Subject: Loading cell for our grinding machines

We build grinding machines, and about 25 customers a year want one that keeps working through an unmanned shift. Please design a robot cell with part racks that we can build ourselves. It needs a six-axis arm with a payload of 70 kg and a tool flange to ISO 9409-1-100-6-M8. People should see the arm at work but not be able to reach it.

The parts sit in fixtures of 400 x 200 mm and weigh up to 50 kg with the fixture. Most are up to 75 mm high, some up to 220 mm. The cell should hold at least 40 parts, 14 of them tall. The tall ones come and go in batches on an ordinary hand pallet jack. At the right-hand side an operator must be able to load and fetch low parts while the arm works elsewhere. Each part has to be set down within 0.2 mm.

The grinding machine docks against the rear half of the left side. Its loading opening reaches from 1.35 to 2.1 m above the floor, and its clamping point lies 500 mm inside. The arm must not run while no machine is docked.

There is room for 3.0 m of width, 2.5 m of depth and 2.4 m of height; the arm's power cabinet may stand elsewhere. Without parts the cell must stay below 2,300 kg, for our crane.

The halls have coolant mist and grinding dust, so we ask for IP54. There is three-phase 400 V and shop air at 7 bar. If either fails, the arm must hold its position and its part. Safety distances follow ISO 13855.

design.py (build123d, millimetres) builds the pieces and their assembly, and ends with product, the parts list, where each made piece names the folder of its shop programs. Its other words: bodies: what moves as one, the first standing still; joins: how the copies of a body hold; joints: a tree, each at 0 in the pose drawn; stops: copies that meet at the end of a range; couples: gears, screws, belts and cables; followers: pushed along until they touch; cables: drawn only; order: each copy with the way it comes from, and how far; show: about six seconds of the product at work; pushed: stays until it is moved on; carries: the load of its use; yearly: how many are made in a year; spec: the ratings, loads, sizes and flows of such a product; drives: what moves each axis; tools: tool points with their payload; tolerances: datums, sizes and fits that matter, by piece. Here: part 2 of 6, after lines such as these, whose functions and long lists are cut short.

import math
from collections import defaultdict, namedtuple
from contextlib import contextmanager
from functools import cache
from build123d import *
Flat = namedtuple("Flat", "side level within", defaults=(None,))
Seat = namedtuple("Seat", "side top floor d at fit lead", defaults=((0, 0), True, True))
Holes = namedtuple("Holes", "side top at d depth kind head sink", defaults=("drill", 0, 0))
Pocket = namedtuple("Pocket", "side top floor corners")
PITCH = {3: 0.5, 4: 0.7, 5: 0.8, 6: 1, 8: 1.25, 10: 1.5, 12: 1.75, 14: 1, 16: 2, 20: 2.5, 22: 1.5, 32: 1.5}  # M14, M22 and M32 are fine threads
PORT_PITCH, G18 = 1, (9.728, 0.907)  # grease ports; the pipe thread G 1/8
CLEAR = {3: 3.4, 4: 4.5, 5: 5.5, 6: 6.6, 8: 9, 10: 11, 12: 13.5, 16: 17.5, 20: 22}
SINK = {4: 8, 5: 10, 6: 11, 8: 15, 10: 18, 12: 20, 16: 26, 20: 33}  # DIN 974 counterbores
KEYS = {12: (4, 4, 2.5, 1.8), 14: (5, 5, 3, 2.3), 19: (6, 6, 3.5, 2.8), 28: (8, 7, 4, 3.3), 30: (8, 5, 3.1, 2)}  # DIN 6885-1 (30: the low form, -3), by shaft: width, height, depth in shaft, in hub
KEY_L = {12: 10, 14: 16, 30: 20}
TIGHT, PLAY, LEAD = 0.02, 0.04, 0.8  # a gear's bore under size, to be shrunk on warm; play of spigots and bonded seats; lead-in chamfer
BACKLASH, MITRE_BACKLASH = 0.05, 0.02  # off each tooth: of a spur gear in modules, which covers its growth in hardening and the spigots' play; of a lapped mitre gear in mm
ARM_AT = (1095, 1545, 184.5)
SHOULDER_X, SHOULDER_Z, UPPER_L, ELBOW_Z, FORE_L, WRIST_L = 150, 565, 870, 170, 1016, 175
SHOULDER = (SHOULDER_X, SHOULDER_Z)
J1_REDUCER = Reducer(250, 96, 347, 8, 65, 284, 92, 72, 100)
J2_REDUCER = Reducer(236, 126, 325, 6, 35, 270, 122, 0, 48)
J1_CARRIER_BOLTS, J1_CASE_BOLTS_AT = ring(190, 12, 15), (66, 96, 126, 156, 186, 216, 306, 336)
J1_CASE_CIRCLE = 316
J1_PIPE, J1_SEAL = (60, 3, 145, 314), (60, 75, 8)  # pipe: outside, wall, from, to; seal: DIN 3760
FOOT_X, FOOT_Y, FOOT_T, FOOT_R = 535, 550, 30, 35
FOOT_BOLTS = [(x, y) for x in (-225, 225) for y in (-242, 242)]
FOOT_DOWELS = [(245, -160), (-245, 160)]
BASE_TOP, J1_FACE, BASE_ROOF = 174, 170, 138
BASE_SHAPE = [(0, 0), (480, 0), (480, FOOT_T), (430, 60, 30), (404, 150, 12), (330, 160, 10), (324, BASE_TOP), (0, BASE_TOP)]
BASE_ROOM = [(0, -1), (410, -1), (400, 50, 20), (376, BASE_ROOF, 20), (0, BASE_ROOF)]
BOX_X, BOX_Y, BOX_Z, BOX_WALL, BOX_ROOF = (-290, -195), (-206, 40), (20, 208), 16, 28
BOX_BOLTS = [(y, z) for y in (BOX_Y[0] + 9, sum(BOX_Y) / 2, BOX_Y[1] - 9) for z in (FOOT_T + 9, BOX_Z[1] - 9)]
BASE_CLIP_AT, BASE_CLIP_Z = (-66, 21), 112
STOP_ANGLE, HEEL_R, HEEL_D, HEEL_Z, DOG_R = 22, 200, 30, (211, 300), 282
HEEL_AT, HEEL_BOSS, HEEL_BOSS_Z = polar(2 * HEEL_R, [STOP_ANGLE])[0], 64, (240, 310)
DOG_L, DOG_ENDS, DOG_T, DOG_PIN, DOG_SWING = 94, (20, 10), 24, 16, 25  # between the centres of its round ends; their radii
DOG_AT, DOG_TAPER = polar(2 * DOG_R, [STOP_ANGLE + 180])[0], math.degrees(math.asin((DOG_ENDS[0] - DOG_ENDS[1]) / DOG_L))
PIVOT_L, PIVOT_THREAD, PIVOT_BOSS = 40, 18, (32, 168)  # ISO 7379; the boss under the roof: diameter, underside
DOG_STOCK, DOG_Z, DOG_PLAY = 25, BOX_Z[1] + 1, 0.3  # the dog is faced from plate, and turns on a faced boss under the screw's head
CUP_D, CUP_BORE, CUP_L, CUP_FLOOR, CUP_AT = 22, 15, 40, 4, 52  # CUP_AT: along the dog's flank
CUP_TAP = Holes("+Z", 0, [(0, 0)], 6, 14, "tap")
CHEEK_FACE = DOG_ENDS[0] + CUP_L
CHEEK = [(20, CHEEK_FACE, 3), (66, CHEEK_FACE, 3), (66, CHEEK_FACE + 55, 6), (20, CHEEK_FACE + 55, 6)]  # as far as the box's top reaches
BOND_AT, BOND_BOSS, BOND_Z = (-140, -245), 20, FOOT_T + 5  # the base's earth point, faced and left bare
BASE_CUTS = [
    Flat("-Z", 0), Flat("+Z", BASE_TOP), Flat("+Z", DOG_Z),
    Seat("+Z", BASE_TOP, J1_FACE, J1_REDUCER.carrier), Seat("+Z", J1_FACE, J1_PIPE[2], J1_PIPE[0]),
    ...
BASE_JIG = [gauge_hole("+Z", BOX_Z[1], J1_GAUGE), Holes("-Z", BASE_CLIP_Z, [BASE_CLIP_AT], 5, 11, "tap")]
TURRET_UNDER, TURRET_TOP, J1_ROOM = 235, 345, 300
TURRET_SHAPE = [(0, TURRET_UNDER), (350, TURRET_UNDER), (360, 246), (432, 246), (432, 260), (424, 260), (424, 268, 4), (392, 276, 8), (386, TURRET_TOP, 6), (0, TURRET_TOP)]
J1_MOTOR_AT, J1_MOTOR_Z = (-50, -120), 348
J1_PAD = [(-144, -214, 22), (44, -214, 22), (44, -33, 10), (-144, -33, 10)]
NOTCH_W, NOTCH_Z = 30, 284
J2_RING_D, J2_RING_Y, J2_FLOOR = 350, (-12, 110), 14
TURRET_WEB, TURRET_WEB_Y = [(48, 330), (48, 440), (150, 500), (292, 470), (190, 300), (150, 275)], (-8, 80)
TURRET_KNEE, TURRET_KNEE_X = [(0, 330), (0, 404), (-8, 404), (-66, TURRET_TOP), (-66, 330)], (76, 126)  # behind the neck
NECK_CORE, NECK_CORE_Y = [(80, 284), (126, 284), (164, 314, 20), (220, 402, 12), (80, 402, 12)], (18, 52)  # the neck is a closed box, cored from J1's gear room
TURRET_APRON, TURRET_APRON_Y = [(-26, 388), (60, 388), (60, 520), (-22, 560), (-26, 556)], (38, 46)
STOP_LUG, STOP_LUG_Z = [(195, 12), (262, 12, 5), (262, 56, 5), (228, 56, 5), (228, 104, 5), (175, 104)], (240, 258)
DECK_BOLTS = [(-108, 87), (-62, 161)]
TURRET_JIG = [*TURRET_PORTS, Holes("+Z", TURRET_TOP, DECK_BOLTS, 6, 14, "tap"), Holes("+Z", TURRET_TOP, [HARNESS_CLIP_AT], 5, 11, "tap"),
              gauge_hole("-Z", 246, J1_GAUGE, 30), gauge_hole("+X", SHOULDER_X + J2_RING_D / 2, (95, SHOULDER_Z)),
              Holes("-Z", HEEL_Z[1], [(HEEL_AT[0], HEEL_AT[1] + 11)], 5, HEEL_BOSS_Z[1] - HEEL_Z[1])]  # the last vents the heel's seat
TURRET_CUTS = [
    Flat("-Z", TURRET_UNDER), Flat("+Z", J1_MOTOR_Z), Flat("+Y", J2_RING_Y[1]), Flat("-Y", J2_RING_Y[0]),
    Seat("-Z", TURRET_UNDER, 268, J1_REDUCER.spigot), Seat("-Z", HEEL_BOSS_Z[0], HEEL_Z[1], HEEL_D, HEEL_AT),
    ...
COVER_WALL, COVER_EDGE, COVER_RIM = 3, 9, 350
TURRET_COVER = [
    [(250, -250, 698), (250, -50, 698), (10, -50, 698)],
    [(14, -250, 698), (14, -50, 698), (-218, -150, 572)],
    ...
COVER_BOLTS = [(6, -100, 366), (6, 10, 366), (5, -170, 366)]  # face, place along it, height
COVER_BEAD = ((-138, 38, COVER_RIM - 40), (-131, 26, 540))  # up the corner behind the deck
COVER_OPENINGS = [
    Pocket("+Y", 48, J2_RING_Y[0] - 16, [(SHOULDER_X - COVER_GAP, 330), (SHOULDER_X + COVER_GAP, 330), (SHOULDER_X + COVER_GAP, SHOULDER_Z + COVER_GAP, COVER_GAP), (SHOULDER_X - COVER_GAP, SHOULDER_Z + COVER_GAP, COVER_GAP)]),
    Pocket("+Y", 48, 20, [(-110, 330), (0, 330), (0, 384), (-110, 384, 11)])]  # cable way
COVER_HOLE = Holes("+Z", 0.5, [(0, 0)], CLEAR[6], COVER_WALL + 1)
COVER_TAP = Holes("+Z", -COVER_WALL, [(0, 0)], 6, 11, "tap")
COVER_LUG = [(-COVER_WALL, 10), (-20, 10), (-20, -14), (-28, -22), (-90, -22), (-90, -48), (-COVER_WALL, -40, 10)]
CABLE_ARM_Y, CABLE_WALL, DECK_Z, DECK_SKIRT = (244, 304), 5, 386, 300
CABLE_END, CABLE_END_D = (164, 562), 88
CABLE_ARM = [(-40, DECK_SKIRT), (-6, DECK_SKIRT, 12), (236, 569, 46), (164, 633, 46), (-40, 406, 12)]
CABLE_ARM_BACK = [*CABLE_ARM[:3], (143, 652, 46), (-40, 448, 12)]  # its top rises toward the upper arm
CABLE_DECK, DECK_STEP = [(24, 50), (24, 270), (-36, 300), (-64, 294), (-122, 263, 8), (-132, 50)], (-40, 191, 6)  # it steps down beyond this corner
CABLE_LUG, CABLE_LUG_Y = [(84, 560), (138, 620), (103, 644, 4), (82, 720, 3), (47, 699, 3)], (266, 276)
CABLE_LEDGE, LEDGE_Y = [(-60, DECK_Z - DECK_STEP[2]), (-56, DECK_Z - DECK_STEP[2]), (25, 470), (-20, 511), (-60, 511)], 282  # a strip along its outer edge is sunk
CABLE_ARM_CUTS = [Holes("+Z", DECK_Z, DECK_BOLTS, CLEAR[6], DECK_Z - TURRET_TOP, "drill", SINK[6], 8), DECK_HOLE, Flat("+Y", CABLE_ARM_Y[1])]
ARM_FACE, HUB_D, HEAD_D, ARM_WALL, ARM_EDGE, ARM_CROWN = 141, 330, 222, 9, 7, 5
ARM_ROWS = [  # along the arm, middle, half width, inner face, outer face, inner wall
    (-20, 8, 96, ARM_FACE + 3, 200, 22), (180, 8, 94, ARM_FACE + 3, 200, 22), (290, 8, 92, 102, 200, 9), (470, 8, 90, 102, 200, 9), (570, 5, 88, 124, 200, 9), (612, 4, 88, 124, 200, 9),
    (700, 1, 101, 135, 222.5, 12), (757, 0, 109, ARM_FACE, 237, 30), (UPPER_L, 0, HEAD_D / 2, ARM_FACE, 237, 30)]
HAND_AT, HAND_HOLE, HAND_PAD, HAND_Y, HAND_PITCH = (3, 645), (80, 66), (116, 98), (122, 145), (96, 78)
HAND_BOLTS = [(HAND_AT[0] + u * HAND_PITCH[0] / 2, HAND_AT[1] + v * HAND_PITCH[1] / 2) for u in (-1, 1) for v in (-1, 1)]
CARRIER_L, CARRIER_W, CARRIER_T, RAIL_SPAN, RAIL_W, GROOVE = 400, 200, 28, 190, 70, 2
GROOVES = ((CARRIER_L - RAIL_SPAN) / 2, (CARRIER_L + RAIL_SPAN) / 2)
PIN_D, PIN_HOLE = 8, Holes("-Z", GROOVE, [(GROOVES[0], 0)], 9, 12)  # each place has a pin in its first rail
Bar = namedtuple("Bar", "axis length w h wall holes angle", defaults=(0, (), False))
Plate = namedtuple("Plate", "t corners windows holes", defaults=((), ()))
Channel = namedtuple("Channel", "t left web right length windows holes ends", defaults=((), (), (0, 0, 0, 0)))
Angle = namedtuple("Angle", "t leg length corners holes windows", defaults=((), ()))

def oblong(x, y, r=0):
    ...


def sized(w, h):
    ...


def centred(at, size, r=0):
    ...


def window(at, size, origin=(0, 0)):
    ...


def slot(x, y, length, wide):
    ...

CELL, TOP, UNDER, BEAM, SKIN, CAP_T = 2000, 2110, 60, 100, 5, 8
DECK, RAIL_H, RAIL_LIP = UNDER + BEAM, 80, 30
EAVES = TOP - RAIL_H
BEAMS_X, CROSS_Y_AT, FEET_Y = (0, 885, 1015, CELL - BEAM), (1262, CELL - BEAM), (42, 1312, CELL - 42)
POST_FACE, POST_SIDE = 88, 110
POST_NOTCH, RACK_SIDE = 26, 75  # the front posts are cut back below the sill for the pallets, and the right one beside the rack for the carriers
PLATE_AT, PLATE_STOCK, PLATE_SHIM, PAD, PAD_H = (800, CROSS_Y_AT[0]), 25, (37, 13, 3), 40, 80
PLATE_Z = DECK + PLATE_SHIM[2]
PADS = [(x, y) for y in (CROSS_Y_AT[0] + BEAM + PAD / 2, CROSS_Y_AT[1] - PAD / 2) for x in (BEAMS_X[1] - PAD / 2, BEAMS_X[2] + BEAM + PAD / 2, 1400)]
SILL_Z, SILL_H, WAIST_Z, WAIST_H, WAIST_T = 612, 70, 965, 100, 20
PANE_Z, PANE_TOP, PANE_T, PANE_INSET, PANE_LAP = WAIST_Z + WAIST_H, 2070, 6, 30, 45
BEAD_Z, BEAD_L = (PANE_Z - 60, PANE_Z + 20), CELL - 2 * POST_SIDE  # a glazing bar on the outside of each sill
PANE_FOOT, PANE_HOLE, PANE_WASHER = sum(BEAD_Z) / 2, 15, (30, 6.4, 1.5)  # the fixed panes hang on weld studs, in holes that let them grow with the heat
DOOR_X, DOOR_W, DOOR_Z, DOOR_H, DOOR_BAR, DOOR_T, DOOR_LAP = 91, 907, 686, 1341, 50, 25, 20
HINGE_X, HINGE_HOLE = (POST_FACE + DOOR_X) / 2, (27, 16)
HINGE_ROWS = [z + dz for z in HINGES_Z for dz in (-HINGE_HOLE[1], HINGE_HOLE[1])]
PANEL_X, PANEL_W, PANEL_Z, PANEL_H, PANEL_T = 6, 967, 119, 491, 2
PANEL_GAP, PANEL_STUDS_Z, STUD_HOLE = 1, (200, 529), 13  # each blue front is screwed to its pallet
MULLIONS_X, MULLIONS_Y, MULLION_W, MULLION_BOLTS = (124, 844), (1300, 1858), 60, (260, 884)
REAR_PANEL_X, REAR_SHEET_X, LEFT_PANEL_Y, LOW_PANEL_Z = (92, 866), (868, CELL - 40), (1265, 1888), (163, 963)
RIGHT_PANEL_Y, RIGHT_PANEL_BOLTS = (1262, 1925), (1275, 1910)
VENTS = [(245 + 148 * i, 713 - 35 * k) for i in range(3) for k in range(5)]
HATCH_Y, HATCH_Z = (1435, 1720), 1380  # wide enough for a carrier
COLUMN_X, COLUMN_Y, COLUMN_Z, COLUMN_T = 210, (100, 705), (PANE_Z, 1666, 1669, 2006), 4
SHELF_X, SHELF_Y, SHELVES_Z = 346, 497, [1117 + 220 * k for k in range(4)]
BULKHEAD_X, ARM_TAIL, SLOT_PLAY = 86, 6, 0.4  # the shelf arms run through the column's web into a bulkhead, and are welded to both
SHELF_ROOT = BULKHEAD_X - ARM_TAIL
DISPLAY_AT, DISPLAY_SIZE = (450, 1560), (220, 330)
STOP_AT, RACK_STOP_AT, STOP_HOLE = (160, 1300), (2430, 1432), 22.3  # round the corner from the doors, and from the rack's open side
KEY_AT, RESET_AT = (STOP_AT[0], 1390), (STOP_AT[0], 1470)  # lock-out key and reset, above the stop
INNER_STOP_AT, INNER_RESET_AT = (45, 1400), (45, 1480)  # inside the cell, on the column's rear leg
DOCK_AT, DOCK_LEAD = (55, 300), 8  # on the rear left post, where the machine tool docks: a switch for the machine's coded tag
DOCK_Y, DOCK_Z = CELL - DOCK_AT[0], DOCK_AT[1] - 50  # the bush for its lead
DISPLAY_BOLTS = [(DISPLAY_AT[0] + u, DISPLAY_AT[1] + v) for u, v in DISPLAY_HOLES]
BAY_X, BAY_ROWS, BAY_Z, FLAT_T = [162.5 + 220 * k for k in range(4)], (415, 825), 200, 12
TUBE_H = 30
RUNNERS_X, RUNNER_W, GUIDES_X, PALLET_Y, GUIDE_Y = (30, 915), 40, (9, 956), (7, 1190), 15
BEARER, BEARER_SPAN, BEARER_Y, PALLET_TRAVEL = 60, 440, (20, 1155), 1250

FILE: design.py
PALLET_LIFT, INDEX_PINS_Y, INDEX_PIN_D, INDEX_PIN_FLATS = 15, (215, 1025), 20, 14  # the rear pin is flatted toward the front one, so that the two don't bind
INDEX_PIN = [(0, -10), (11, -10), (12 + TIGHT, -9), (12 + TIGHT, 0), (INDEX_PIN_D - PLAY, 0), (INDEX_PIN_D - PLAY, 4), (12, 11), (0, 11)]
DIAMOND_D, DIAMOND_LAND = 19.8, 3  # the rear pin's head, which bears only on two narrow lands
LEG_SPAN, LEG_T, LEG_Z, LEG_FOOT, LEG_IN = 680, 8, 12, 80, 15
BAY_SENSOR, BAY_SENSOR_Y, BAY_SENSOR_BOLTS = (26, 40, 12), PALLET_Y[1] + 2, (12, 30)
ANCHOR, ANCHOR_T, ANCHOR_PITCH, ANCHOR_Z = (120, 110, 140), 8, 60, UNDER + BEAM / 2  # floor brackets behind the cell, each for an M16 anchor
RACK_W, RACK_D, RACK_BAR, RACK_SILL, RACK_INSET = 480, 1258, 100, 212, 11
LEVELS_Z, LEVEL_H, LEVEL_BOLTS, LEVEL_DROP = [1806 - 214 * k for k in range(7)], 105, (50, 430), 60
RACK_X, RACK_PLACES = CELL + 15, [190 + 213 * k for k in range(4)]
RACK_BOLTS, RACK_BOLTS_Y, RACK_FEET = (630, 1700), (55, 1211), (52, 56)
# Two scanners watch the floor round the rack, 2020 out from its open side and its slots: by ISO 13855, 1600 mm/s x 0.5 s to stop + 1155 of reach over a field 115 high + 65 of their own error
SCANNER, SCANNER_BOLTS, SCANNER_PLATE = (107, 118, 80), [(x, 0) for x in (-36, 36)], (110, (-100, 30))  # the bracket: wide, and from and to along the scanner's view
SCANNERS = [((CELL + RACK_W + 45, -45), -135), ((CELL + 408, RACK_D + 64), 0)]  # place and turn
MID_POST_Y = 1195
CHEST_X, CHEST_Y, CHEST_Z, CHEST_H, CHEST_T = (2065, 2465), (725, 1135), LEVELS_Z[4], 395, 3
CABINET_X, CABINET_Y, CABINET_Z, CABINET_T = (1790, CELL - 3), (MID_POST_Y + 100, CELL - POST_SIDE), (1000, 1996), 3
CABINET_HINGES, CABINET_HINGE_Y, CABINET_DOOR_Z, CABINET_ROOF_Z = (1200, 1816), CELL - POST_SIDE - 1.5, (1000, 2024), 1970
CABINET_SEAM = 1840  # shell and head are butted here, and welded inside
CONTROL_AT, CONTROL_BOLTS = (1795, 1400), [(1850, 1430), (1850, 1770)]
HANDLE_Y, HANDLE_Z, HANDLE_L = CABINET_Y[0] + 30, 1250, 128
VALVE_AT, VALVE_BODY, VALVE_HOLES = (1935, 1760), (44, 27, 18), [(-17.5, 9), (17.5, 9)]  # under the cabinet
# Shop air is shut off, locked out, filtered and set to 6 bar behind the cell, on the rear right post, and comes in by a bulkhead fitting
AIR_UNIT_AT, AIR_INLET_X, AIR_HOLE = (1932, 800), 1805, 14.5
AIR_BLOCK, AIR_SPACER, AIR_OFF, AIR_BRACKET_T, AIR_UNIT_HOLES = 40, 14, 30, 6, [(0, -30), (0, 30)]  # AIR_OFF: its ports from the wall
CRATE_X, CRATE_Y, CRATE_Z = (120, 720), (1290, 1790), (350, 762)
CRATE_LEDGE = 12  # for the stop that keeps the crate from the turret
BACK_STOP_Z, BACK_STOP_BOLTS = (600, 725, 765), (640, 751)  # behind the crate, screwed through the rear panel to its mullion
LAMP_AT, LIFT_HOLES = (45, 60), (150, CELL - 150)
KEEPER, KEEPER_IN, KEEPER_PITCH = (24, 8, 60), 15, 36  # the lock's plate on each door
LOCK_W, LOCK_Y, LOCK_Z, BRACKET_W = 100, (DOOR_T + KEEPER[1], 61), (1964, 2034), 120
LOCK_BOLTS = [(CELL / 2 + dx, sum(LOCK_Z) / 2) for dx in (-35, 35)]


def hinge_taps(side, at, deep):
    return Holes(side, 0, at, 5, deep, "tap")


def pin_holes(top, at):
    return [Holes("+Z", top, at, PIN_D, top, "ream")]


def front_post(leg, y_of, holes=()):
    """y_of: where a height of the cell lies along it. It has holes for the hinges and for two sensors."""
    r, (foot, sill, top) = 2 * SKIN, map(y_of, (DECK, SILL_Z, EAVES))
    corners = [(r, foot), (POST_NOTCH, foot), (POST_NOTCH, sill, SKIN), (POST_FACE, sill), (POST_FACE, top), (r, top)]
    return Angle(SKIN, leg, EAVES - DECK, corners, [in_plate([(HINGE_X - HINGE_HOLE[0], y_of(z)) for z in HINGE_ROWS], 5, kind="tap"), in_plate([(54, y_of(1770))], 8), in_plate([(54, y_of(1745))], 5), *holes])


def pane(name, corners):
    """A fixed pane, by places along its wall and heights."""
    return Plate(PANE_T, corners, (), [in_plate([stud[1:] for stud in PANE_STUDS[name]], PANE_HOLE)])


def arm_slots(levels, corner, down=1, lift=0):
    """Slots for the shelf arms in an upright sheet with its origin at corner (y, z); down: -1 if its second axis points down."""
    size = RAIL_W + SLOT_PLAY, FLAT_T + SLOT_PLAY
    return [centred((SHELF_Y - g - corner[0], down * (z + GROOVE - FLAT_T / 2 + lift * SLOT_PLAY / 2 - corner[1])), size) for z in levels for g in GROOVES]


def dog_outline():
    """Two round ends and their tangents; the pivot is the origin."""
    root, tip, slope = *DOG_ENDS, math.radians(DOG_TAPER)
    return [(x, hand * (root / math.cos(slope) - x * math.tan(slope)), r - 0.01) for x, hand, r in ((-root, -1, root), (DOG_L + tip, -1, tip), (DOG_L + tip, 1, tip), (-root, 1, root))]


def socket_window(size, at, origin=(0, 0)):
    return window(at, (SOCKET_SIZES[size][0], SOCKET_WIDTHS[0]), origin)


def socket_bolts(size, at):
    return [(at[0] + u * SOCKET_SIZES[size][1] / 2, at[1] + v * SOCKET_WIDTHS[1] / 2) for u in (-1, 1) for v in (-1, 1)]


def in_plate(at, d, origin=(0, 0), kind="drill"):
    return Holes("+Z", None, [(u - origin[0], v - origin[1]) for u, v in at], d, None, kind)


BASE_BEAM = Bar("Y", CELL - 2 * CAP_T, BEAM, BEAM, 6, [Holes("-Z", 0, [(BEAM / 2, y - CAP_T) for y in FEET_Y], 16, 6, "tap"),
                                                       Holes("+Z", BEAM, [(BEAM / 2, BAY_SENSOR_Y + y - CAP_T) for y in BAY_SENSOR_BOLTS], 4, 6, "tap"),
                                                       Holes("+Z", BEAM, [(BEAM / 2, y - CAP_T) for y in INDEX_PINS_Y], 12, 6, "ream")])
FOOT_PAD_L = 60  # a flat is welded under the beam at each foot, and tapped in one with its wall
FOOT_PAD = Bar("Y", FOOT_PAD_L, FLAT_T, RAIL_W, 0, [Holes("-Z", 0, [(RAIL_W / 2, FOOT_PAD_L / 2)], 16, FLAT_T, "tap")])
CROSS_L = BEAMS_X[1] - BEAM
CROSS_BEAM = Bar("X", CROSS_L, BEAM, BEAM, 6, [Holes("+Y", BEAM, [((CROSS_L + hand * ANCHOR_PITCH) / 2, ANCHOR_Z - UNDER) for hand in (-1, 1)], 10, 6, "tap")])
LEFT_POST = front_post(POST_SIDE, lambda z: EAVES - z)
RIGHT_POST = front_post(RACK_SIDE, lambda z: z - DECK, [Holes("-X", 0, [(z - DECK, RACK_BOLTS_Y[0]) for z in RACK_BOLTS], 5, SKIN, "tap")])
REAR_LEFT_POST = Bar("Z", EAVES - DECK, POST_SIDE, POST_FACE, SKIN, [Holes("-X", 0, [(54, 1795 - DECK)], 8, SKIN), Holes("-Y", 0, [(DOCK_AT[0], DOCK_Z - DECK)], DOCK_LEAD, SKIN),
                                                                    Holes("-Y", 0, [(DOCK_AT[0], DOCK_AT[1] + z - DECK) for z in BAY_SENSOR_BOLTS], 4, SKIN, "tap")], True)
REAR_RIGHT_POST = Bar("Z", EAVES - DECK, POST_FACE, POST_SIDE, SKIN, [hinge_taps("-X", [(CELL - CABINET_HINGE_Y - HINGE_HOLE[0], z + dz - DECK) for z in CABINET_HINGES for dz in (-HINGE_HOLE[1], HINGE_HOLE[1])], SKIN),
                                                                    Holes("-X", 0, [(CELL - RIGHT_PANEL_BOLTS[1], z - DECK) for z in MULLION_BOLTS], 4, SKIN, "tap"),
                                                                    Holes("-Y", 0, [(CELL - AIR_UNIT_AT[0], AIR_UNIT_AT[1] + z - DECK) for _, z in AIR_UNIT_HOLES], 5, SKIN, "tap")], True)
MID_POST = Bar("Z", EAVES - DECK, 40, 100, SKIN, [Holes("+X", 40, [(RACK_BOLTS_Y[1] - MID_POST_Y, z - DECK) for z in RACK_BOLTS], 5, SKIN, "tap"),
                                                 Holes("+X", 40, [(RIGHT_PANEL_BOLTS[0] - MID_POST_Y, z - DECK) for z in MULLION_BOLTS], 4, SKIN, "tap")])
CENTRE_POST = Plate(SKIN, [(-14, PANEL_Z), (14, PANEL_Z), (14, DECK), (35, DECK), (35, SILL_Z), (-35, SILL_Z), (-35, DECK), (-14, DECK)])  # its tongue reaches down between the beams
FRONT_SILL = Bar("X", CELL - 2 * POST_FACE, 40, SILL_H, 3, [Holes("-Y", 0, [(CELL / 2 - POST_FACE + dx, 23) for dx in (-888, -131, 0, 131, 888)], 8, 3)])
REAR_SILL = Bar("X", CELL - 2 * SKIN, WAIST_T, WAIST_H, 2)
LEFT_SILL = Bar("Y", CELL - 3 * SKIN - WAIST_T, WAIST_H, WAIST_T, 2)
GLAZING_BAR = Bar("X", BEAD_L, SKIN, BEAD_Z[1] - BEAD_Z[0])
MULLION = Bar("Z", BEAD_Z[0] - DECK, MULLION_W, SKIN, 0, [Holes("-Y", 0, [(MULLION_W / 2, z - DECK) for z in MULLION_BOLTS + BACK_STOP_BOLTS], 4, SKIN, "tap")])
HINGE_STILE = Bar("Z", DOOR_H, DOOR_BAR, DOOR_T, 3, [hinge_taps("-Y", [(HINGE_X + HINGE_HOLE[0] - DOOR_X, z - DOOR_Z) for z in HINGE_ROWS], DOOR_T)])  # tapped through both walls
KEEPERS_Z = (DOOR_H - KEEPER[2] / 2, KEEPER[2] / 2)  # on the left door, and on the right one, which hangs the other way up
LOCK_STILE = HINGE_STILE._replace(holes=[Holes("+Y", DOOR_T, [(DOOR_BAR - KEEPER_IN, z + dz) for z in KEEPERS_Z for dz in (-KEEPER_PITCH / 2, KEEPER_PITCH / 2)], 3, 3, "tap")])
DOOR_RAIL = Bar("X", DOOR_W - 2 * DOOR_BAR, DOOR_T, DOOR_BAR, 3)
SHELF_ARM = Bar("X", SHELF_X + 95 - SHELF_ROOT, RAIL_W, FLAT_T, 0, pin_holes(FLAT_T, [(SHELF_X - SHELF_ROOT, RAIL_W / 2)]))
RUNNER_L = PALLET_Y[1] - PALLET_Y[0]
PALLET_RUNNER = Plate(BAY_Z + GROOVE - TUBE_H - DECK, [(0, 0), (RUNNER_W, 0), (RUNNER_W, RUNNER_L - 30), (RUNNER_W - 10, RUNNER_L), (10, RUNNER_L), (0, RUNNER_L - 30)],
                      (), [in_plate([(RUNNER_W / 2, y - PALLET_Y[0]) for y in INDEX_PINS_Y], INDEX_PIN_D, kind="ream")])  # its nose finds the guides
PALLET_BEARER = Bar("Y", BEARER_Y[1] - BEARER_Y[0], BEARER, BEARER, 3)
LEG_TOP, LEG_H = (RAIL_SPAN + RAIL_W) / 2 - LEG_IN, BAY_Z + GROOVE - TUBE_H - LEG_Z
PALLET_LEG = Plate(LEG_T, [(-LEG_FOOT / 2, 0, 5), (LEG_FOOT / 2, 0, 5), (LEG_TOP, LEG_H - 20), (LEG_TOP, LEG_H), (-LEG_TOP, LEG_H), (-LEG_TOP, LEG_H - 20)])  # under a pair of rails
PALLET_UPRIGHT = Bar("Z", 430, RUNNER_W, PALLET_Y[0] + PANEL_GAP, 0, [Holes("-Y", 0, [(RUNNER_W / 2, z - DECK) for z in PANEL_STUDS_Z], STUD_HOLE, PALLET_Y[0] + PANEL_GAP)])
PALLET_RAIL = Bar("X", RUNNERS_X[1] + RUNNER_W - RUNNERS_X[0], RAIL_W, TUBE_H, 2.5, pin_holes(TUBE_H, [(x - RUNNERS_X[0], RAIL_W / 2) for x in BAY_X]))
PALLET_STOP = Bar("X", 25, 8, 30)  # it stops the lifted pallet over its pins
CRATE_STOP = Bar("Y", 400, 20, 8)
PALLET_GUIDE = Bar("Y", PALLET_Y[1] - GUIDE_Y, 35, 20)
RACK_RAIL = Bar("Y", RACK_D - 4 * SKIN, TUBE_H, RAIL_W, 2.5, pin_holes(TUBE_H, [(RAIL_W / 2, y - 2 * SKIN) for y in RACK_PLACES]))
SHORT_RAIL = RACK_RAIL._replace(length=CHEST_Y[0] - 2 * SKIN, holes=pin_holes(TUBE_H, RACK_RAIL.holes[0].at[:3]))
RACK_BAND = Bar("Y", RACK_D - 2 * RACK_BAR, RACK_BAR - SKIN, SKIN)
RACK_FOOT = Bar("Y", RACK_D - 2 * RACK_INSET, 150, 100, 8, [Holes("-Z", 0, [(RACK_FEET[0] - SKIN, y - RACK_INSET) for y in (RACK_FEET[1], RACK_D - RACK_FEET[1])], 16, 8, "tap")], True)

BEAM_CAP = Plate(CAP_T, sized(BEAM, BEAM))
PLATE_T = ARM_AT[2] - PLATE_Z
PLATE_BOLTS = in_plate(PADS, CLEAR[12], PLATE_AT)._replace(top=PLATE_T, depth=PLATE_T, head=SINK[12], sink=12.5)
ROBOT_PLATE = Plate(PLATE_T, sized(640, 690), (), [PLATE_BOLTS, *[in_plate([(ARM_AT[0] + x, ARM_AT[1] + y) for x, y in at], d, PLATE_AT, kind) for at, d, kind in ((FOOT_BOLTS, 20, "tap"), (FOOT_DOWELS, 12, "ream"))]])  # its top is ground and left bare
PLATE_PAD = Bar("Z", PAD_H, PAD, PAD, 0, [Holes("+Z", PAD_H, [(PAD / 2, PAD / 2)], 12, 28, "tap")])
STOP_DOG = Plate(DOG_T, dog_outline(), (), [in_plate([(0, 0)], DOG_PIN, kind="ream")])
HAND_COVER = Plate(3, centred(HAND_AT, HAND_PAD, 10), (), [in_plate(HAND_BOLTS, CLEAR[5])])
FRONT_PANEL = Plate(PANEL_T, sized(PANEL_W, PANEL_H))
REAR_PANEL = Plate(PANEL_T, oblong((0, REAR_PANEL_X[1] - REAR_PANEL_X[0]), (0, LOW_PANEL_Z[1] - LOW_PANEL_Z[0])), [slot(x - REAR_PANEL_X[0], z - LOW_PANEL_Z[0], 72, 8) for x, z in VENTS],
                   [in_plate([(x, z) for x in MULLIONS_X for z in MULLION_BOLTS + BACK_STOP_BOLTS * (x == MULLIONS_X[0])], CLEAR[4], (REAR_PANEL_X[0], LOW_PANEL_Z[0]))])
REAR_SHEET = Plate(PANEL_T, sized(REAR_SHEET_X[1] - REAR_SHEET_X[0], WAIST_Z - LOW_PANEL_Z[0]), (), [in_plate([(AIR_INLET_X, AIR_UNIT_AT[1])], AIR_HOLE, (REAR_SHEET_X[0], LOW_PANEL_Z[0]))])
LEFT_PANEL = Plate(PANEL_T, sized(LEFT_PANEL_Y[1] - LEFT_PANEL_Y[0], LOW_PANEL_Z[1] - LOW_PANEL_Z[0]), [slot(x - 110, z - LOW_PANEL_Z[0], 72, 8) for x, z in VENTS],
                   [in_plate([(y, z) for y in MULLIONS_Y for z in MULLION_BOLTS], CLEAR[4], (LEFT_PANEL_Y[0], LOW_PANEL_Z[0]))])
RIGHT_PANEL_SIZE = (RIGHT_PANEL_Y[1] - RIGHT_PANEL_Y[0], CABINET_Z[0] - 3 - LOW_PANEL_Z[0])
RIGHT_PANEL = Plate(PANEL_T, [(0, 0), (320, 0), (320, 50, 15), (420, 50, 15), (420, 0), (RIGHT_PANEL_SIZE[0], 0), RIGHT_PANEL_SIZE, (0, RIGHT_PANEL_SIZE[1])], (),
                    [in_plate([(y, z) for y in RIGHT_PANEL_BOLTS for z in MULLION_BOLTS], CLEAR[4], (RIGHT_PANEL_Y[0], LOW_PANEL_Z[0]))])  # service panel with a notch for the controller's cables
STUDS_Z, PANE_END = (PANE_FOOT - 20, PANE_FOOT + 20, 1560, PANE_TOP - 20), CELL - PANE_INSET
PANE_STUDS = {  # what each stud is welded to, its place along the wall and its height
    "Rear pane": [*[(post, x, z) for post, x in zip(("Rear left post-1", "Rear right post-1"), (60, CELL - 60)) for z in STUDS_Z[1:3]],
                  *[("Glazing bar-1", 60 + 470 * k, STUDS_Z[1]) for k in (1, 2, 3)], *[("End rail-2", 70 + 465 * k, STUDS_Z[3]) for k in range(5)]],
    "Left pane": [*[("Glazing bar-2", y, STUDS_Z[1]) for y in (1480, 1700)], *[("Rear left post-1", CELL - 60, z) for z in STUDS_Z[1:3]], *[("Left rail-1", y, STUDS_Z[3]) for y in (1750, CELL - 60)]],
    "Orange pane": [*[(host, 685 + 365 * k, z) for host, z in (("Glazing bar-2", STUDS_Z[1]), ("Left rail-1", STUDS_Z[3])) for k in range(3)], ("Column back-1", 685, STUDS_Z[2])],
    "Lower pane": [*[("Base beam-1", y, 135) for y in (97, 700, MULLIONS_Y[0])], *[("Front left post-1", 97, z) for z in (580, STUDS_Z[0])], ("Mullion-3", MULLIONS_Y[0], 580),
                   *[("Glazing bar-2", y, STUDS_Z[0]) for y in (700, MULLIONS_Y[0])]]}
LOWER_PANE = pane("Lower pane", oblong((75, MULLIONS_Y[0] + MULLION_W / 2), (115, PANE_FOOT - 2)))
REAR_PANE = pane("Rear pane", oblong((PANE_INSET, PANE_END), (PANE_FOOT, PANE_TOP)))
LEFT_PANE = pane("Left pane", [(HATCH_Y[0], PANE_FOOT), (PANE_END, PANE_FOOT), (PANE_END, PANE_TOP), (HATCH_Y[1], PANE_TOP), (HATCH_Y[1], HATCH_Z, 10), (HATCH_Y[0], HATCH_Z)])
ORANGE_PANE = pane("Orange pane", oblong((COLUMN_Y[1] - PANE_LAP, HATCH_Y[0]), (PANE_FOOT, PANE_TOP)))
DOOR_PANE_SIZE = [side - 2 * (DOOR_BAR - DOOR_LAP) for side in (DOOR_W, DOOR_H)]
DOOR_PANE = Plate(PANE_T, sized(*DOOR_PANE_SIZE))
GLAZING_TAPE = Plate(1.1, DOOR_PANE.corners, [oblong(*[(DOOR_LAP, side - DOOR_LAP) for side in DOOR_PANE_SIZE])])  # it lets the pane grow with the heat
LOCK_BRACKET = Plate(8, sized(BRACKET_W, TOP - SKIN - LOCK_Z[0]), (), [in_plate(LOCK_BOLTS, CLEAR[8], ((CELL - BRACKET_W) / 2, LOCK_Z[0]))])
BACK_CORNER = (POST_SIDE, BEAD_Z[1])
COLUMN_BACK = Plate(SKIN, sized(COLUMN_Y[1] - POST_SIDE, EAVES - BEAD_Z[1]),
                    [window(DISPLAY_AT, DISPLAY_SIZE, BACK_CORNER)], [in_plate([STOP_AT, KEY_AT, RESET_AT], STOP_HOLE, BACK_CORNER), in_plate(DISPLAY_BOLTS, 4, BACK_CORNER, "tap")])
RACK_TOP = Plate(SKIN, sized(RACK_W, RACK_D), [oblong((RACK_BAR, RACK_W - RACK_BAR), (RACK_BAR, RACK_D - RACK_BAR), 3)])
SCANNER_BRACKET = Plate(SKIN, oblong((-SCANNER_PLATE[0] / 2, SCANNER_PLATE[0] / 2), SCANNER_PLATE[1], 8), (), [in_plate(SCANNER_BOLTS, CLEAR[5])])
LEVEL_PLATE = Plate(SKIN, sized(RACK_W - 2 * RACK_INSET, LEVEL_H), (), [in_plate([(x, LEVEL_H - LEVEL_DROP) for x in LEVEL_BOLTS], 5, (RACK_INSET, 0), "tap")])
CHEST_END = Plate(CHEST_T, sized(CHEST_Y[1] - CHEST_Y[0], CHEST_H))
CABINET_INSIDE = (CELL - SKIN - CABINET_X[0] - CABINET_T, CABINET_Y[1] - CABINET_Y[0] - 2 * CABINET_T)
CABINET_SHELF = [(0, 0, 3), (CABINET_INSIDE[0], 0), CABINET_INSIDE, (0, CABINET_INSIDE[1], 3)]
CABINET_CORNER = (CABINET_X[0] + CABINET_T, CABINET_Y[0] + CABINET_T)
CABINET_SOCKETS, CABINET_PORT, FLOOR_PORT, CATCH_AT, COLUMN_PORT = [(1940, 1560), (1940, 1845)], (1950, 1355), (1940, 1450), (CELL - SKIN, 1340), (35, 660)  # the sockets: for the arm's controller, and for the machine tool
SOCKET_SIZES = {"10B": (65, 83), "24B": (112, 130)}  # heavy-duty connectors: length of the cut-out, and of the screws' rectangle
SOCKET_WIDTHS, SOCKET_FLANGE = (35, 32), 4
CATCH_HOLES = [(-7.9, y) for y in (-19.5, 19.5)]
GLAND_HOLE = 32.5
VALVE_BOLTS = [(VALVE_AT[0] - v, VALVE_AT[1] - u) for u, v in VALVE_HOLES]
FLOOR_T, CABINET_SOCKET_BOLTS = 4, [p for at in CABINET_SOCKETS for p in socket_bolts("10B", at)]
CABINET_FLOOR = Plate(FLOOR_T, CABINET_SHELF, [socket_window("10B", at, CABINET_CORNER) for at in CABINET_SOCKETS],
                      [in_plate(CONTROL_BOLTS, CLEAR[6], CABINET_CORNER), in_plate(CABINET_SOCKET_BOLTS, 4, CABINET_CORNER, "tap"),
                       in_plate([(CATCH_AT[0] + x, CATCH_AT[1] + y) for x, y in CATCH_HOLES] + VALVE_BOLTS, 3, CABINET_CORNER, "tap"), in_plate([FLOOR_PORT], GLAND_HOLE, CABINET_CORNER)])
CABINET_ROOF = Plate(CABINET_T, CABINET_SHELF, (), [in_plate([CABINET_PORT], GLAND_HOLE, CABINET_CORNER)])
COLUMN_LID = Plate(CABINET_T, sized(COLUMN_X - SKIN, COLUMN_Y[1] - COLUMN_Y[0]), (), [in_plate([COLUMN_PORT], GLAND_HOLE, (SKIN, COLUMN_Y[0]))])

BULKHEAD_AT = (COLUMN_Y[0] + COLUMN_T, COLUMN_Z[0])
COLUMN_BULKHEAD = Plate(COLUMN_T, sized(COLUMN_Y[1] - COLUMN_Y[0] - 2 * COLUMN_T, SHELVES_Z[-1] + 60 - COLUMN_Z[0]), arm_slots(SHELVES_Z, BULKHEAD_AT, lift=-1))
RIM_SCREWS = [(CABINET_X[0] + 18, y) for y in (CABINET_Y[0] + 18, CABINET_Y[1] - 18)]  # they blank the holes for two lifting eyes
CABINET_RIM = Plate(CABINET_T, CABINET_SHELF, [oblong((36, CABINET_INSIDE[0] - 12), (30, CABINET_INSIDE[1] - 50), 3)], [in_plate(RIM_SCREWS, 6, CABINET_CORNER, "tap")])
CABINET_DOOR_Y = (CABINET_Y[0] + 5, CABINET_Y[1] - 4)
CABINET_DOOR = Plate(SKIN, sized(CABINET_DOOR_Y[1] - CABINET_DOOR_Y[0], CABINET_DOOR_Z[1] - CABINET_DOOR_Z[0]), [slot(50, 70 + 24 * k, 490, 9) for k in range(38)],
                     [in_plate([(CABINET_HINGE_Y - HINGE_HOLE[0], z + dz) for z in CABINET_HINGES for dz in (-HINGE_HOLE[1], HINGE_HOLE[1])], 5, (CABINET_DOOR_Y[0], CABINET_DOOR_Z[0]), "tap"),
                      in_plate([(HANDLE_Y, HANDLE_Z + hand * HANDLE_L / 2) for hand in (-1, 1)], CLEAR[5], (CABINET_DOOR_Y[0], CABINET_DOOR_Z[0]))])
LID_AT = (CRATE_X[0] - 15, CRATE_Y[1] + 30)  # its rear left corner
LID_T, LID_EDGE, LID_L, LID_W = 3, 16, CRATE_X[1] - LID_AT[0], LID_AT[1] - CRATE_Y[0]  # its rear edge is folded up, and an angle is screwed along its left one
LID_RIM_W, LID_RIM_IN, LID_BOLTS, LID_BOLTS_IN = 25, 2 * LID_T, (14, 60, LID_W - 70, LID_W - 24), 9
CRATE_LID = Angle(LID_T, LID_EDGE, LID_L, [(2 * LID_T, 0), (LID_W, 0, 10), (LID_W, LID_L, 10), (2 * LID_T, LID_L)], [in_plate([(u, LID_BOLTS_IN) for u in LID_BOLTS], 5, kind="tap")], [centred((LID_W - 70, LID_L - 45), (14, 30), 7)])
LID_RIM = Bar("Y", LID_W - LID_RIM_IN - 10, 15, LID_RIM_W, LID_T, [Holes("+Z", LID_T, [(LID_RIM_W - LID_BOLTS_IN, u - LID_RIM_IN) for u in LID_BOLTS], CLEAR[5], LID_T)], True)
BACK_STOP_Y, BACK_STOP_IN = CELL - SKIN - PANEL_T, 14
BACK_STOP = Angle(4, 28, BACK_STOP_Z[2] - BACK_STOP_Z[0], [(8, 0), (BACK_STOP_Y - CRATE_Y[1] - 0.5, 0, 5), (BACK_STOP_Y - CRATE_Y[1] - 0.5, BACK_STOP_Z[1] - BACK_STOP_Z[0], 5),
                                                          (16, BACK_STOP_Z[1] - BACK_STOP_Z[0], 4), (16, BACK_STOP_Z[2] - BACK_STOP_Z[0]), (8, BACK_STOP_Z[2] - BACK_STOP_Z[0])],
                  [Holes("+X", 4, [(z - BACK_STOP_Z[0], BACK_STOP_IN) for z in BACK_STOP_BOLTS], CLEAR[4], 4)])

END_RAIL = Channel(SKIN, RAIL_H, BEAM, RAIL_LIP + 5, CELL, ends=(0, 2 * SKIN, BEAM, BEAM))
RIGHT_RAIL = END_RAIL._replace(holes=[in_plate([(BEAM / 2, y) for y in LIFT_HOLES], 20)], ends=(SKIN, 2 * SKIN, BEAM, BEAM))
LEFT_RAIL = RIGHT_RAIL._replace(holes=[*RIGHT_RAIL.holes, in_plate([(LAMP_AT[0], CELL - LAMP_AT[1])], 10)])
RACK_END = Channel(SKIN, RACK_BAR, RACK_W, RACK_BAR, TOP - SKIN - UNDER, [oblong((RACK_BAR, RACK_W - RACK_BAR), (RACK_SILL - UNDER, TOP - RACK_BAR - UNDER), 3)],
                   [in_plate([(x, z - LEVEL_DROP) for x in LEVEL_BOLTS for z in LEVELS_Z], CLEAR[5], (0, UNDER))])
RACK_FRONT = RACK_END._replace(right=RACK_SIDE, holes=[*RACK_END.holes, Holes("+X", RACK_W, [(z - UNDER, RACK_BOLTS_Y[0]) for z in RACK_BOLTS], CLEAR[5], SKIN)])
RACK_REAR = RACK_END._replace(left=RACK_D - RACK_SIDE - RACK_BAND.length,
                              holes=[*RACK_END.holes, Holes("-X", 0, [(z - UNDER, RACK_D - RACK_BOLTS_Y[1]) for z in RACK_BOLTS], CLEAR[5], SKIN),
                                     in_plate([RACK_STOP_AT], STOP_HOLE, (CELL, UNDER))])
LOWER_COLUMN = Channel(COLUMN_T, COLUMN_X - SKIN, COLUMN_Y[1] - COLUMN_Y[0], COLUMN_X - SKIN, COLUMN_Z[1] - COLUMN_Z[0], arm_slots(SHELVES_Z[:3], (COLUMN_Y[0], COLUMN_Z[1]), -1, 1),
                       [Holes("+X", COLUMN_Y[1] - COLUMN_Y[0], [(COLUMN_Z[1] - z, COLUMN_X - x) for x, z in (INNER_STOP_AT, INNER_RESET_AT)], STOP_HOLE, COLUMN_T)])
UPPER_COLUMN = LOWER_COLUMN._replace(length=COLUMN_Z[3] - COLUMN_Z[2], windows=arm_slots(SHELVES_Z[3:], (COLUMN_Y[0], COLUMN_Z[3]), -1, 1), holes=())
CHEST_HOOD = Channel(CHEST_T, CHEST_H, CHEST_Y[1] - CHEST_Y[0], CHEST_H - 55, CHEST_X[1] - CHEST_X[0] - 2 * CHEST_T)  # its rear wall stops short
CABINET_SHELL = Channel(CABINET_T, CABINET_X[1] - CABINET_X[0], CABINET_Y[1] - CABINET_Y[0], CABINET_X[1] - CABINET_X[0], CABINET_SEAM - CABINET_Z[0])
CABINET_HEAD = CABINET_SHELL._replace(length=CABINET_Z[1] - CABINET_SEAM)
CRATE_STAND = Channel(4, CRATE_Z[0] - DECK, 625, CRATE_Z[0] - DECK, CRATE_X[1] - CRATE_X[0] + CRATE_LEDGE)
LAMP_BASE = [(16, 0), (90, 0), (90, 7), (88, 8), (16, 8)]

# ---- Connector plate and encoder board on the arm's base
BOARD_SIZE, BOARD_T, BOARD_CORNER, STANDOFF_L = (110, 50), 1.6, (-165, 88), 8
BOARD_HOLES = [(u, v) for u in (4, BOARD_SIZE[0] - 4) for v in (4, BOARD_SIZE[1] - 4)]
BOARD_BOLTS = [(BOARD_CORNER[0] + u, BOARD_CORNER[1] + v) for u, v in BOARD_HOLES]
ENCODER_PLUGS, SIGNAL_PLUG, BATTERY_PLUG, PLUG_H = [(17.5 + 15 * k, 38) for k in range(6)], (45, 12), (92, 12), 7
SOCKETS = {"10B": (-130, 158), "24B": (-116, 68)}  # signals, power; their levers swing into the room between them
SOCKET_BOLTS = [p for size, at in SOCKETS.items() for p in socket_bolts(size, at)]
AIR_PORT, EARTH_AT, BATTERY_AT, BATTERY_SIZE = (-55, 160), (-2, 56), (4, 120), (62, 120, 58)
EARTH_STACK, PLATE_BOND = (1, 6.2, 7.2), (-194, 113)  # on a weld stud: nut, lug, nut; the outer stud, from which straps bond the base and the frame
TOOTHED_WASHER = (11, 6.4, 0.7)  # DIN 6798 A
BATTERY_BOLTS = [(BATTERY_AT[0], BATTERY_AT[1] + dz) for dz in (-45, 45)]
CONNECTOR_PLATE = Plate(4, oblong(BOX_Y, (FOOT_T + 1, BOX_Z[1]), 10), [socket_window(*socket) for socket in SOCKETS.items()],
                        [in_plate(BOX_BOLTS, CLEAR[6]), in_plate(SOCKET_BOLTS, 4, kind="tap"), in_plate(BOARD_BOLTS, 3, kind="tap"), in_plate(BATTERY_BOLTS, CLEAR[4]), in_plate([BATTERY_AT], 8), in_plate([AIR_PORT], AIR_HOLE)])


# ======================================================================== modelling helpers

def point(axis, u, v, w):
    """(u, v) across an axis and w along it: (y, z) across X, (x, z) across Y, (x, y) across Z."""
    return Vector({"X": (w, u, v), "Y": (u, w, v), "Z": (u, v, w)}[axis[-1]])


def way(side):
    return point(side, 0, 0, -1 if side[0] == "-" else 1)


def plane(axis, w):
    return {"X": Plane.YZ.offset(w), "Y": Plane.XZ.offset(-w), "Z": Plane.XY.offset(w)}[axis[-1]]


def outline(corners):
    """A face through (u, v) or (u, v, corner radius)."""
    spots, runs = [Vector(c[0], c[1]) for c in corners], []
    for k, c in enumerate(corners):
        p, a, b = spots[k], (spots[k - 1] - spots[k]).normalized(), (spots[(k + 1) % len(spots)] - spots[k]).normalized()
        half, r = math.radians(a.get_angle(b)) / 2, c[2] if len(c) > 2 else 0
        runs.append([p + a * (r / math.tan(half)), p + (a + b).normalized() * (r / math.sin(half) - r), p + b * (r / math.tan(half))] if r else [p])
    edges = []
    for run, after in zip(runs, runs[1:] + runs[:1]):
        edges += [Edge.make_three_point_arc(*run)] if len(run) > 1 else []
        edges += [Edge.make_line(run[-1], after[0])] if (run[-1] - after[0]).length > 1e-6 else []
    return Face(Wire(edges))


def inset(corners, by):
    """The outline moved inward, with its corner radii following."""
    spots = [Vector(c[0], c[1]) for c in corners]
    turn = math.copysign(1, sum(a.cross(b).Z for a, b in zip(spots, spots[1:] + spots[:1])))
    out = []
    for k, c in enumerate(corners):
        a, b = (spots[k] - spots[k - 1]).normalized(), (spots[(k + 1) % len(spots)] - spots[k]).normalized()
        m, n = Vector(-a.Y, a.X) * turn, Vector(-b.Y, b.X) * turn
        p = spots[k] + (m + n) * (by / (1 + m.dot(n)))
        out.append((p.X, p.Y, max(c[2] - by * math.copysign(1, a.cross(b).Z * turn), 0) if len(c) > 2 and c[2] else 0))
    return out


def prism(axis, span, shape, mode=Mode.ADD):
    """An outline or a face, extruded from one place along an axis to another."""
    face = outline(shape) if isinstance(shape, list) else shape
    return extrude(plane(axis, span[0]) * face, amount=span[1] - span[0], dir=way(axis[-1]), mode=mode)


def slab(x, y, z, mode=Mode.ADD):
    return prism("Z", z, oblong(x, y), mode)


def cylinder(axis, span, d, at=(0, 0)):
    return Solid.make_cylinder(d / 2, abs(span[1] - span[0]), Plane(point(axis, *at, min(span)), z_dir=way(axis[-1])))


def rod(axis, span, d, at=((0, 0),), mode=Mode.ADD):
    add([cylinder(axis, span, d, p) for p in at], mode=mode)


def spun(axis, profile, at=(0, 0)):
    """A solid of revolution from (diameter, place along the axis) or (diameter, place, corner radius)."""
    along, across = way(axis[-1]), point(axis, 1, 0, 0)
    face = Plane(point(axis, *at, 0), x_dir=across, z_dir=across.cross(along)) * outline([(p[0] / 2, *p[1:]) for p in profile])
    return Solid.revolve(face, 360, Axis(point(axis, *at, 0), along))


def turned(axis, profile, at=(0, 0), mode=Mode.ADD):
    add(spun(axis, profile, at), mode=mode)


def sleeve(outside, bore, length, edge=0.5):
    """The profile of a ring or a pin with chamfered ends."""
    inner = [(bore + 2 * edge, length), (bore, length - edge), (bore, edge), (bore + 2 * edge, 0)] if bore else [(0, length), (0, 0)]
    return [(outside - 2 * edge, 0), (outside, edge), (outside, length - edge), (outside - 2 * edge, length), *inner]


def pitch_of(holes):
    return PORT_PITCH if holes.kind == "port" else PITCH.get(holes.d, 0)


def cutters(cut):
    """The room that a machined feature takes out."""
    if isinstance(cut, Flat):
        return []
    down = 1 if cut.side[0] == "-" else -1
    if isinstance(cut, Pocket):
        return [Solid.extrude(plane(cut.side, cut.top) * outline(cut.corners), way(cut.side[-1]) * (cut.floor - cut.top))]
    if isinstance(cut, Seat):
        mouth = [(cut.d + 2 * LEAD, cut.top), (cut.d, cut.top + down * LEAD)] if cut.fit and cut.lead else [(cut.d, cut.top)]
        return [spun(cut.side, [(0, cut.top), *mouth, (cut.d, cut.floor), (0, cut.floor)], cut.at)]
    steps = [(cut.head, cut.sink)] * bool(cut.head) + [(cut.d, cut.depth)]
    if cut.kind in ("tap", "port"):
        steps.append((cut.d - pitch_of(cut), cut.sink if cut.kind == "port" else cut.depth + 2.5 * PITCH[cut.d]))
    profile = [(0, cut.top)]
    for d, depth in steps:
        profile += [(d, profile[-1][1]), (d, cut.top + down * depth)]
    return [spun(cut.side, [*profile, (0, profile[-1][1])], at) for at in cut.at]


def machine(cuts):
    """Seats, pockets and holes, cut from the part that is being built."""
    for cut in cuts:
        if tools := cutters(cut):
            add(tools, mode=Mode.SUBTRACT)


def face_plane(corners):
    a, b, c = map(Vector, corners)
    return Plane(a, x_dir=b - a, z_dir=(b - a).cross(c - a))


def key_shape(shaft, length=None):
    """A round-ended key that lies along z on the +x side of its shaft, its middle at z = 0."""
    (width, height, depth, _), length = KEYS[shaft], length or KEY_L[shaft]
    return Solid.extrude(plane("X", shaft / 2 - depth) * outline(oblong((-width / 2, width / 2), (-length / 2, length / 2), width / 2)), (height, 0, 0))


def hub_keyway(shaft, span):
    width, _, _, depth = KEYS[shaft]
    return Solid.make_box(shaft / 2 + depth, width, span[1] - span[0], Plane((0, -width / 2, span[0])))


def keyway(shaft, span):
    add(hub_keyway(shaft, span), mode=Mode.SUBTRACT)


def flank(module, teeth, r, backlash):
    """Half the angle that an involute tooth takes at radius r."""
    pitch, pressure = module * teeth / 2, math.radians(20)
    roll = math.acos(min(pitch * math.cos(pressure) / r, 1))
    return (math.pi * module / 2 - backlash) / (2 * pitch) + math.tan(pressure) - pressure - math.tan(roll) + roll


def toothed(gear):
    """The face of a spur gear, with a tooth on +x."""
    pitch = gear.module * gear.teeth / 2
    root, tip = pitch - 1.25 * gear.module, pitch + gear.module
    foot = max(root, pitch * math.cos(math.radians(20)))
    edges = []
    for k in range(gear.teeth):
        def on(r, side, k=k):
            angle = 2 * math.pi * k / gear.teeth + side * flank(gear.module, gear.teeth, r, BACKLASH * gear.module)
            return Vector(r * math.cos(angle), r * math.sin(angle))
        for side in (-1, 1):
            edges.append(Edge.make_three_point_arc(on(foot, side), on((foot + tip) / 2, side), on(tip, side)))
            edges += [Edge.make_line(on(root, side), on(foot, side))] if foot > root else []
        edges += [Edge.make_line(on(tip, -1), on(tip, 1)), Edge.make_line(on(root, 1), on(root, -1, k + 1))]
    return Face(Wire(edges))


# ======================================================================== arm: castings and covers

def flank_frame(hand):
    """At the dog's pivot, with x along its flank when it lies against one cup."""
    return Pos(DOG_AT) * Rot(0, 0, STOP_ANGLE + hand * (DOG_SWING - DOG_TAPER))


def cup_seats():
    return [flank_frame(hand) * on("-Y" if hand > 0 else "+Y", hand * CHEEK_FACE, (CUP_AT, DOG_Z + DOG_T / 2)) for hand in (-1, 1)]


@cache
def base_casting():
    with BuildPart() as cheeks:
        for hand in (-1, 1):
            prism("Z", (BOX_Z[1] - 12, DOG_Z + DOG_T), flank_frame(hand) * outline([(x, hand * y, r) for x, y, r in CHEEK]))
        slab(BOX_X, BOX_Y, (0, DOG_Z + DOG_T), Mode.INTERSECT)
    with BuildPart() as part:
        prism("Z", (0, FOOT_T), oblong((-FOOT_X / 2, FOOT_X / 2), (-FOOT_Y / 2, FOOT_Y / 2), FOOT_R))
        turned("Z", BASE_SHAPE)
        prism("X", BOX_X, oblong(BOX_Y, (FOOT_T - 4, BOX_Z[1]), 10))
        prism("X", (BOX_X[1], -60), oblong((BOX_Y[0] + 34, BOX_Y[1] - 10), (BOX_Z[0], BASE_ROOF + 10), 12))
        turned("Z", BASE_ROOM, mode=Mode.SUBTRACT)
        prism("X", (BOX_X[0], BOX_X[1] - 12), oblong((BOX_Y[0] + BOX_WALL, BOX_Y[1] - BOX_WALL), (FOOT_T + BOX_WALL, BOX_Z[1] - BOX_ROOF), 10), Mode.SUBTRACT)
        prism("X", (BOX_X[0], -50), oblong((BOX_Y[0] + 48, BOX_Y[1] - 24), (FOOT_T + BOX_WALL, BASE_ROOF - 4), 12), Mode.SUBTRACT)  # cable way
        rod("Z", (0, BASE_TOP), J1_PIPE[0] - 2 * J1_PIPE[1], mode=Mode.SUBTRACT)
        rod("Z", (BASE_CLIP_Z, BASE_ROOF + 1), 18, [BASE_CLIP_AT])
        rod("Z", (PIVOT_BOSS[1], DOG_Z), PIVOT_BOSS[0], [DOG_AT])
        rod("Z", (0, BOND_Z), BOND_BOSS, [BOND_AT])
        add(cheeks.part)
    return part.part


@cache
def make_base():
    with BuildPart() as part:
        add(base_casting())
        machine(BASE_CUTS + BASE_JIG)
        add([seat * cutters(CUP_TAP)[0] for seat in cup_seats()], mode=Mode.SUBTRACT)
    return part.part


def cover_mounts():
    """A plane on the turret cover's outside at each of its screws."""
    mounts = []
    for face, along, z in COVER_BOLTS:
        wall = face_plane(TURRET_COVER[face])
        across = "Y" if abs(wall.z_dir.Y) > abs(wall.z_dir.X) else "X"
        mounts.append(Plane(wall.intersect(Axis(point(across, along, z, 0), way(across))), z_dir=wall.z_dir))
    return mounts


@cache
def turret_casting():
    with BuildPart() as part:
        turned("Z", TURRET_SHAPE)
        for angle in J1_CASE_BOLTS_AT[:5] + J1_CASE_BOLTS_AT[6:]:
            notch = Rot(0, 0, angle) * outline(oblong((J1_CASE_CIRCLE / 2 - NOTCH_W / 2, 260), (-NOTCH_W / 2, NOTCH_W / 2), NOTCH_W / 2 - 1))
            prism("Z", (NOTCH_Z, TURRET_TOP), notch, Mode.SUBTRACT)
        prism("Z", (NOTCH_Z + 20, J1_MOTOR_Z), J1_PAD)
        prism("Z", STOP_LUG_Z, STOP_LUG)
        turned("Z", [(0, HEEL_BOSS_Z[0]), (HEEL_BOSS, HEEL_BOSS_Z[0]), (HEEL_BOSS, HEEL_BOSS_Z[1], 6), (0, HEEL_BOSS_Z[1])], HEEL_AT)
        prism("Y", TURRET_WEB_Y, TURRET_WEB)
        prism("X", TURRET_KNEE_X, TURRET_KNEE)
        prism("Y", TURRET_APRON_Y, TURRET_APRON)
        turned("Y", [(0, J2_RING_Y[0]), (J2_RING_D, J2_RING_Y[0], 6), (J2_RING_D, J2_RING_Y[1], 4), (0, J2_RING_Y[1])], SHOULDER)
        for mount in cover_mounts():  # lugs for the cover
            across = mount.z_dir.cross(way("Z")).normalized()
            extrude(Plane(mount.origin, x_dir=mount.z_dir, z_dir=across) * outline(COVER_LUG), amount=10, both=True)
        # gear rooms and the way for the cable pipe
        rod("Z", (TURRET_UNDER, J1_ROOM), J1_REDUCER.spigot - 6, mode=Mode.SUBTRACT)
        prism("Y", NECK_CORE_Y, NECK_CORE, Mode.SUBTRACT)
        rod("Z", (264, J1_MOTOR_Z), 70, [J1_MOTOR_AT], Mode.SUBTRACT)
        rod("Z", (J1_ROOM, J1_MOTOR_Z), J1_PIPE[0] + 5, mode=Mode.SUBTRACT)
        prism("X", (-30, 30), [(0, 322), (30, 322, 20), (62, TURRET_TOP + 1), (0, TURRET_TOP + 1)], Mode.SUBTRACT)
        rod("Y", (J2_FLOOR, J2_RING_Y[1] - 24), J2_REDUCER.spigot + 4, [SHOULDER], Mode.SUBTRACT)
        rod("Y", (J2_FLOOR, J2_RING_Y[1]), J2_REDUCER.spigot - 6, [SHOULDER], Mode.SUBTRACT)
    return part.part


@cache
def make_turret():
    with BuildPart() as part:
        add(turret_casting())
        machine(TURRET_CUTS + TURRET_JIG)
        for mount in cover_mounts():
            add(mount * cutters(COVER_TAP)[0], mode=Mode.SUBTRACT)
    return part.part


@cache
def turret_cover_body(wall=0):
    """The faceted hood, or with a wall the room inside it."""
    with BuildPart() as part:
        slab((-400, 400), (-400, 200), (COVER_RIM - 40, 800))
        for corners in TURRET_COVER:
            split(bisect_by=face_plane(corners).offset(-wall), keep=Keep.BOTTOM)
        fillet([e for e in part.edges() if e.bounding_box().max.Z > COVER_RIM], COVER_EDGE - wall)
        foot, head = map(Vector, COVER_BEAD)
        r, length = COVER_EDGE - wall, (head - foot).length
        add(Plane(foot, z_dir=head - foot) * spun("Z", [(0, 0), (2 * r, 0), (2 * r, length + r, r - 0.5), (0, length + r)]))
    return part.part


@cache
def make_turret_cover():
    with BuildPart() as part:
        add(turret_cover_body())
        add(turret_cover_body(COVER_WALL), mode=Mode.SUBTRACT)
        split(bisect_by=Plane.XY.offset(COVER_RIM), keep=Keep.TOP)
        machine(COVER_OPENINGS)
        for mount in cover_mounts():
            add(mount * cutters(COVER_HOLE)[0], mode=Mode.SUBTRACT)
    return part.part


def cable_arm_body(wall):
    """The slanted arm and its deck as one solid, or with a wall the room inside them."""
    (far, near), (step_x, step_y, drop) = CABLE_ARM_Y, DECK_STEP
    with BuildPart() as arm:
        add(Solid.make_loft([(plane("Y", y) * outline(inset(shape, wall))).outer_wire() for y, shape in ((far, CABLE_ARM_BACK), (near, CABLE_ARM))], ruled=True))
        if wall:
            slab((-200, 300), (far + wall, near - wall), (200, 800), Mode.INTERSECT)
        else:
            fillet(arm.edges().group_by(Axis.Y)[-1], 3)
        prism("Y", (LEDGE_Y - wall, near), inset(CABLE_LEDGE, -wall), Mode.SUBTRACT)
    with BuildPart() as deck:
        prism("Z", (DECK_SKIRT, DECK_Z - wall), inset(CABLE_DECK, wall))
        slab((-200, step_x + wall), (step_y - wall, near), (DECK_Z - drop - wall, DECK_Z), Mode.SUBTRACT)
    return arm.part + deck.part


@cache
def cable_arm_casting():
    with BuildPart() as part:
        add(cable_arm_body(0))
        prism("Y", CABLE_LUG_Y, CABLE_LUG)
        # the harness runs under the deck and up the arm
        add(cable_arm_body(CABLE_WALL), mode=Mode.SUBTRACT)
        rod("Y", (CABLE_ARM_Y[0], CABLE_ARM_Y[1] - CABLE_WALL), CABLE_END_D - 2 * CABLE_WALL, [CABLE_END], Mode.SUBTRACT)
        slab((-106, 19), (40, 60), (DECK_SKIRT, DECK_Z - CABLE_WALL), Mode.SUBTRACT)
        rod("Z", (DECK_SKIRT, TURRET_TOP + 1), 398, mode=Mode.SUBTRACT)
        rod("Z", (TURRET_TOP, DECK_Z - 1), 18, DECK_BOLTS)
    return part.part


@cache
def make_cable_arm():
    with BuildPart() as part:
        add(cable_arm_casting())
        machine(CABLE_ARM_CUTS)
    return part.part


def arm_beam(hollow):
    """The box beam of the upper arm with its crowned face and round head, or the room inside it."""
    wall, lean, sections = ARM_WALL * hollow, 3, []
    for z, x, half, inner, outer, floor in ARM_ROWS:
        back, front, w, r = inner + floor * hollow, outer - wall, half - wall, ARM_EDGE - 2 * hollow
        crown = (0, front + ARM_CROWN, (w - 2 * ARM_EDGE) * (w - lean) / (2 * ARM_CROWN))
        sections.append(Pos(x, 0, z) * outline([(w, back, r), (w - lean, front - ARM_CROWN, r), crown, (lean - w, front - ARM_CROWN, r), (-w, back, r)]))
    beam = Solid.make_loft([section.outer_wire() for section in sections], ruled=True)
    half_section = sections[-1].split(Plane.YZ, Keep.TOP)
    return beam.fuse(Solid.revolve(half_section, 180, Axis((0, 0, UPPER_L), (0, -1, 0))))
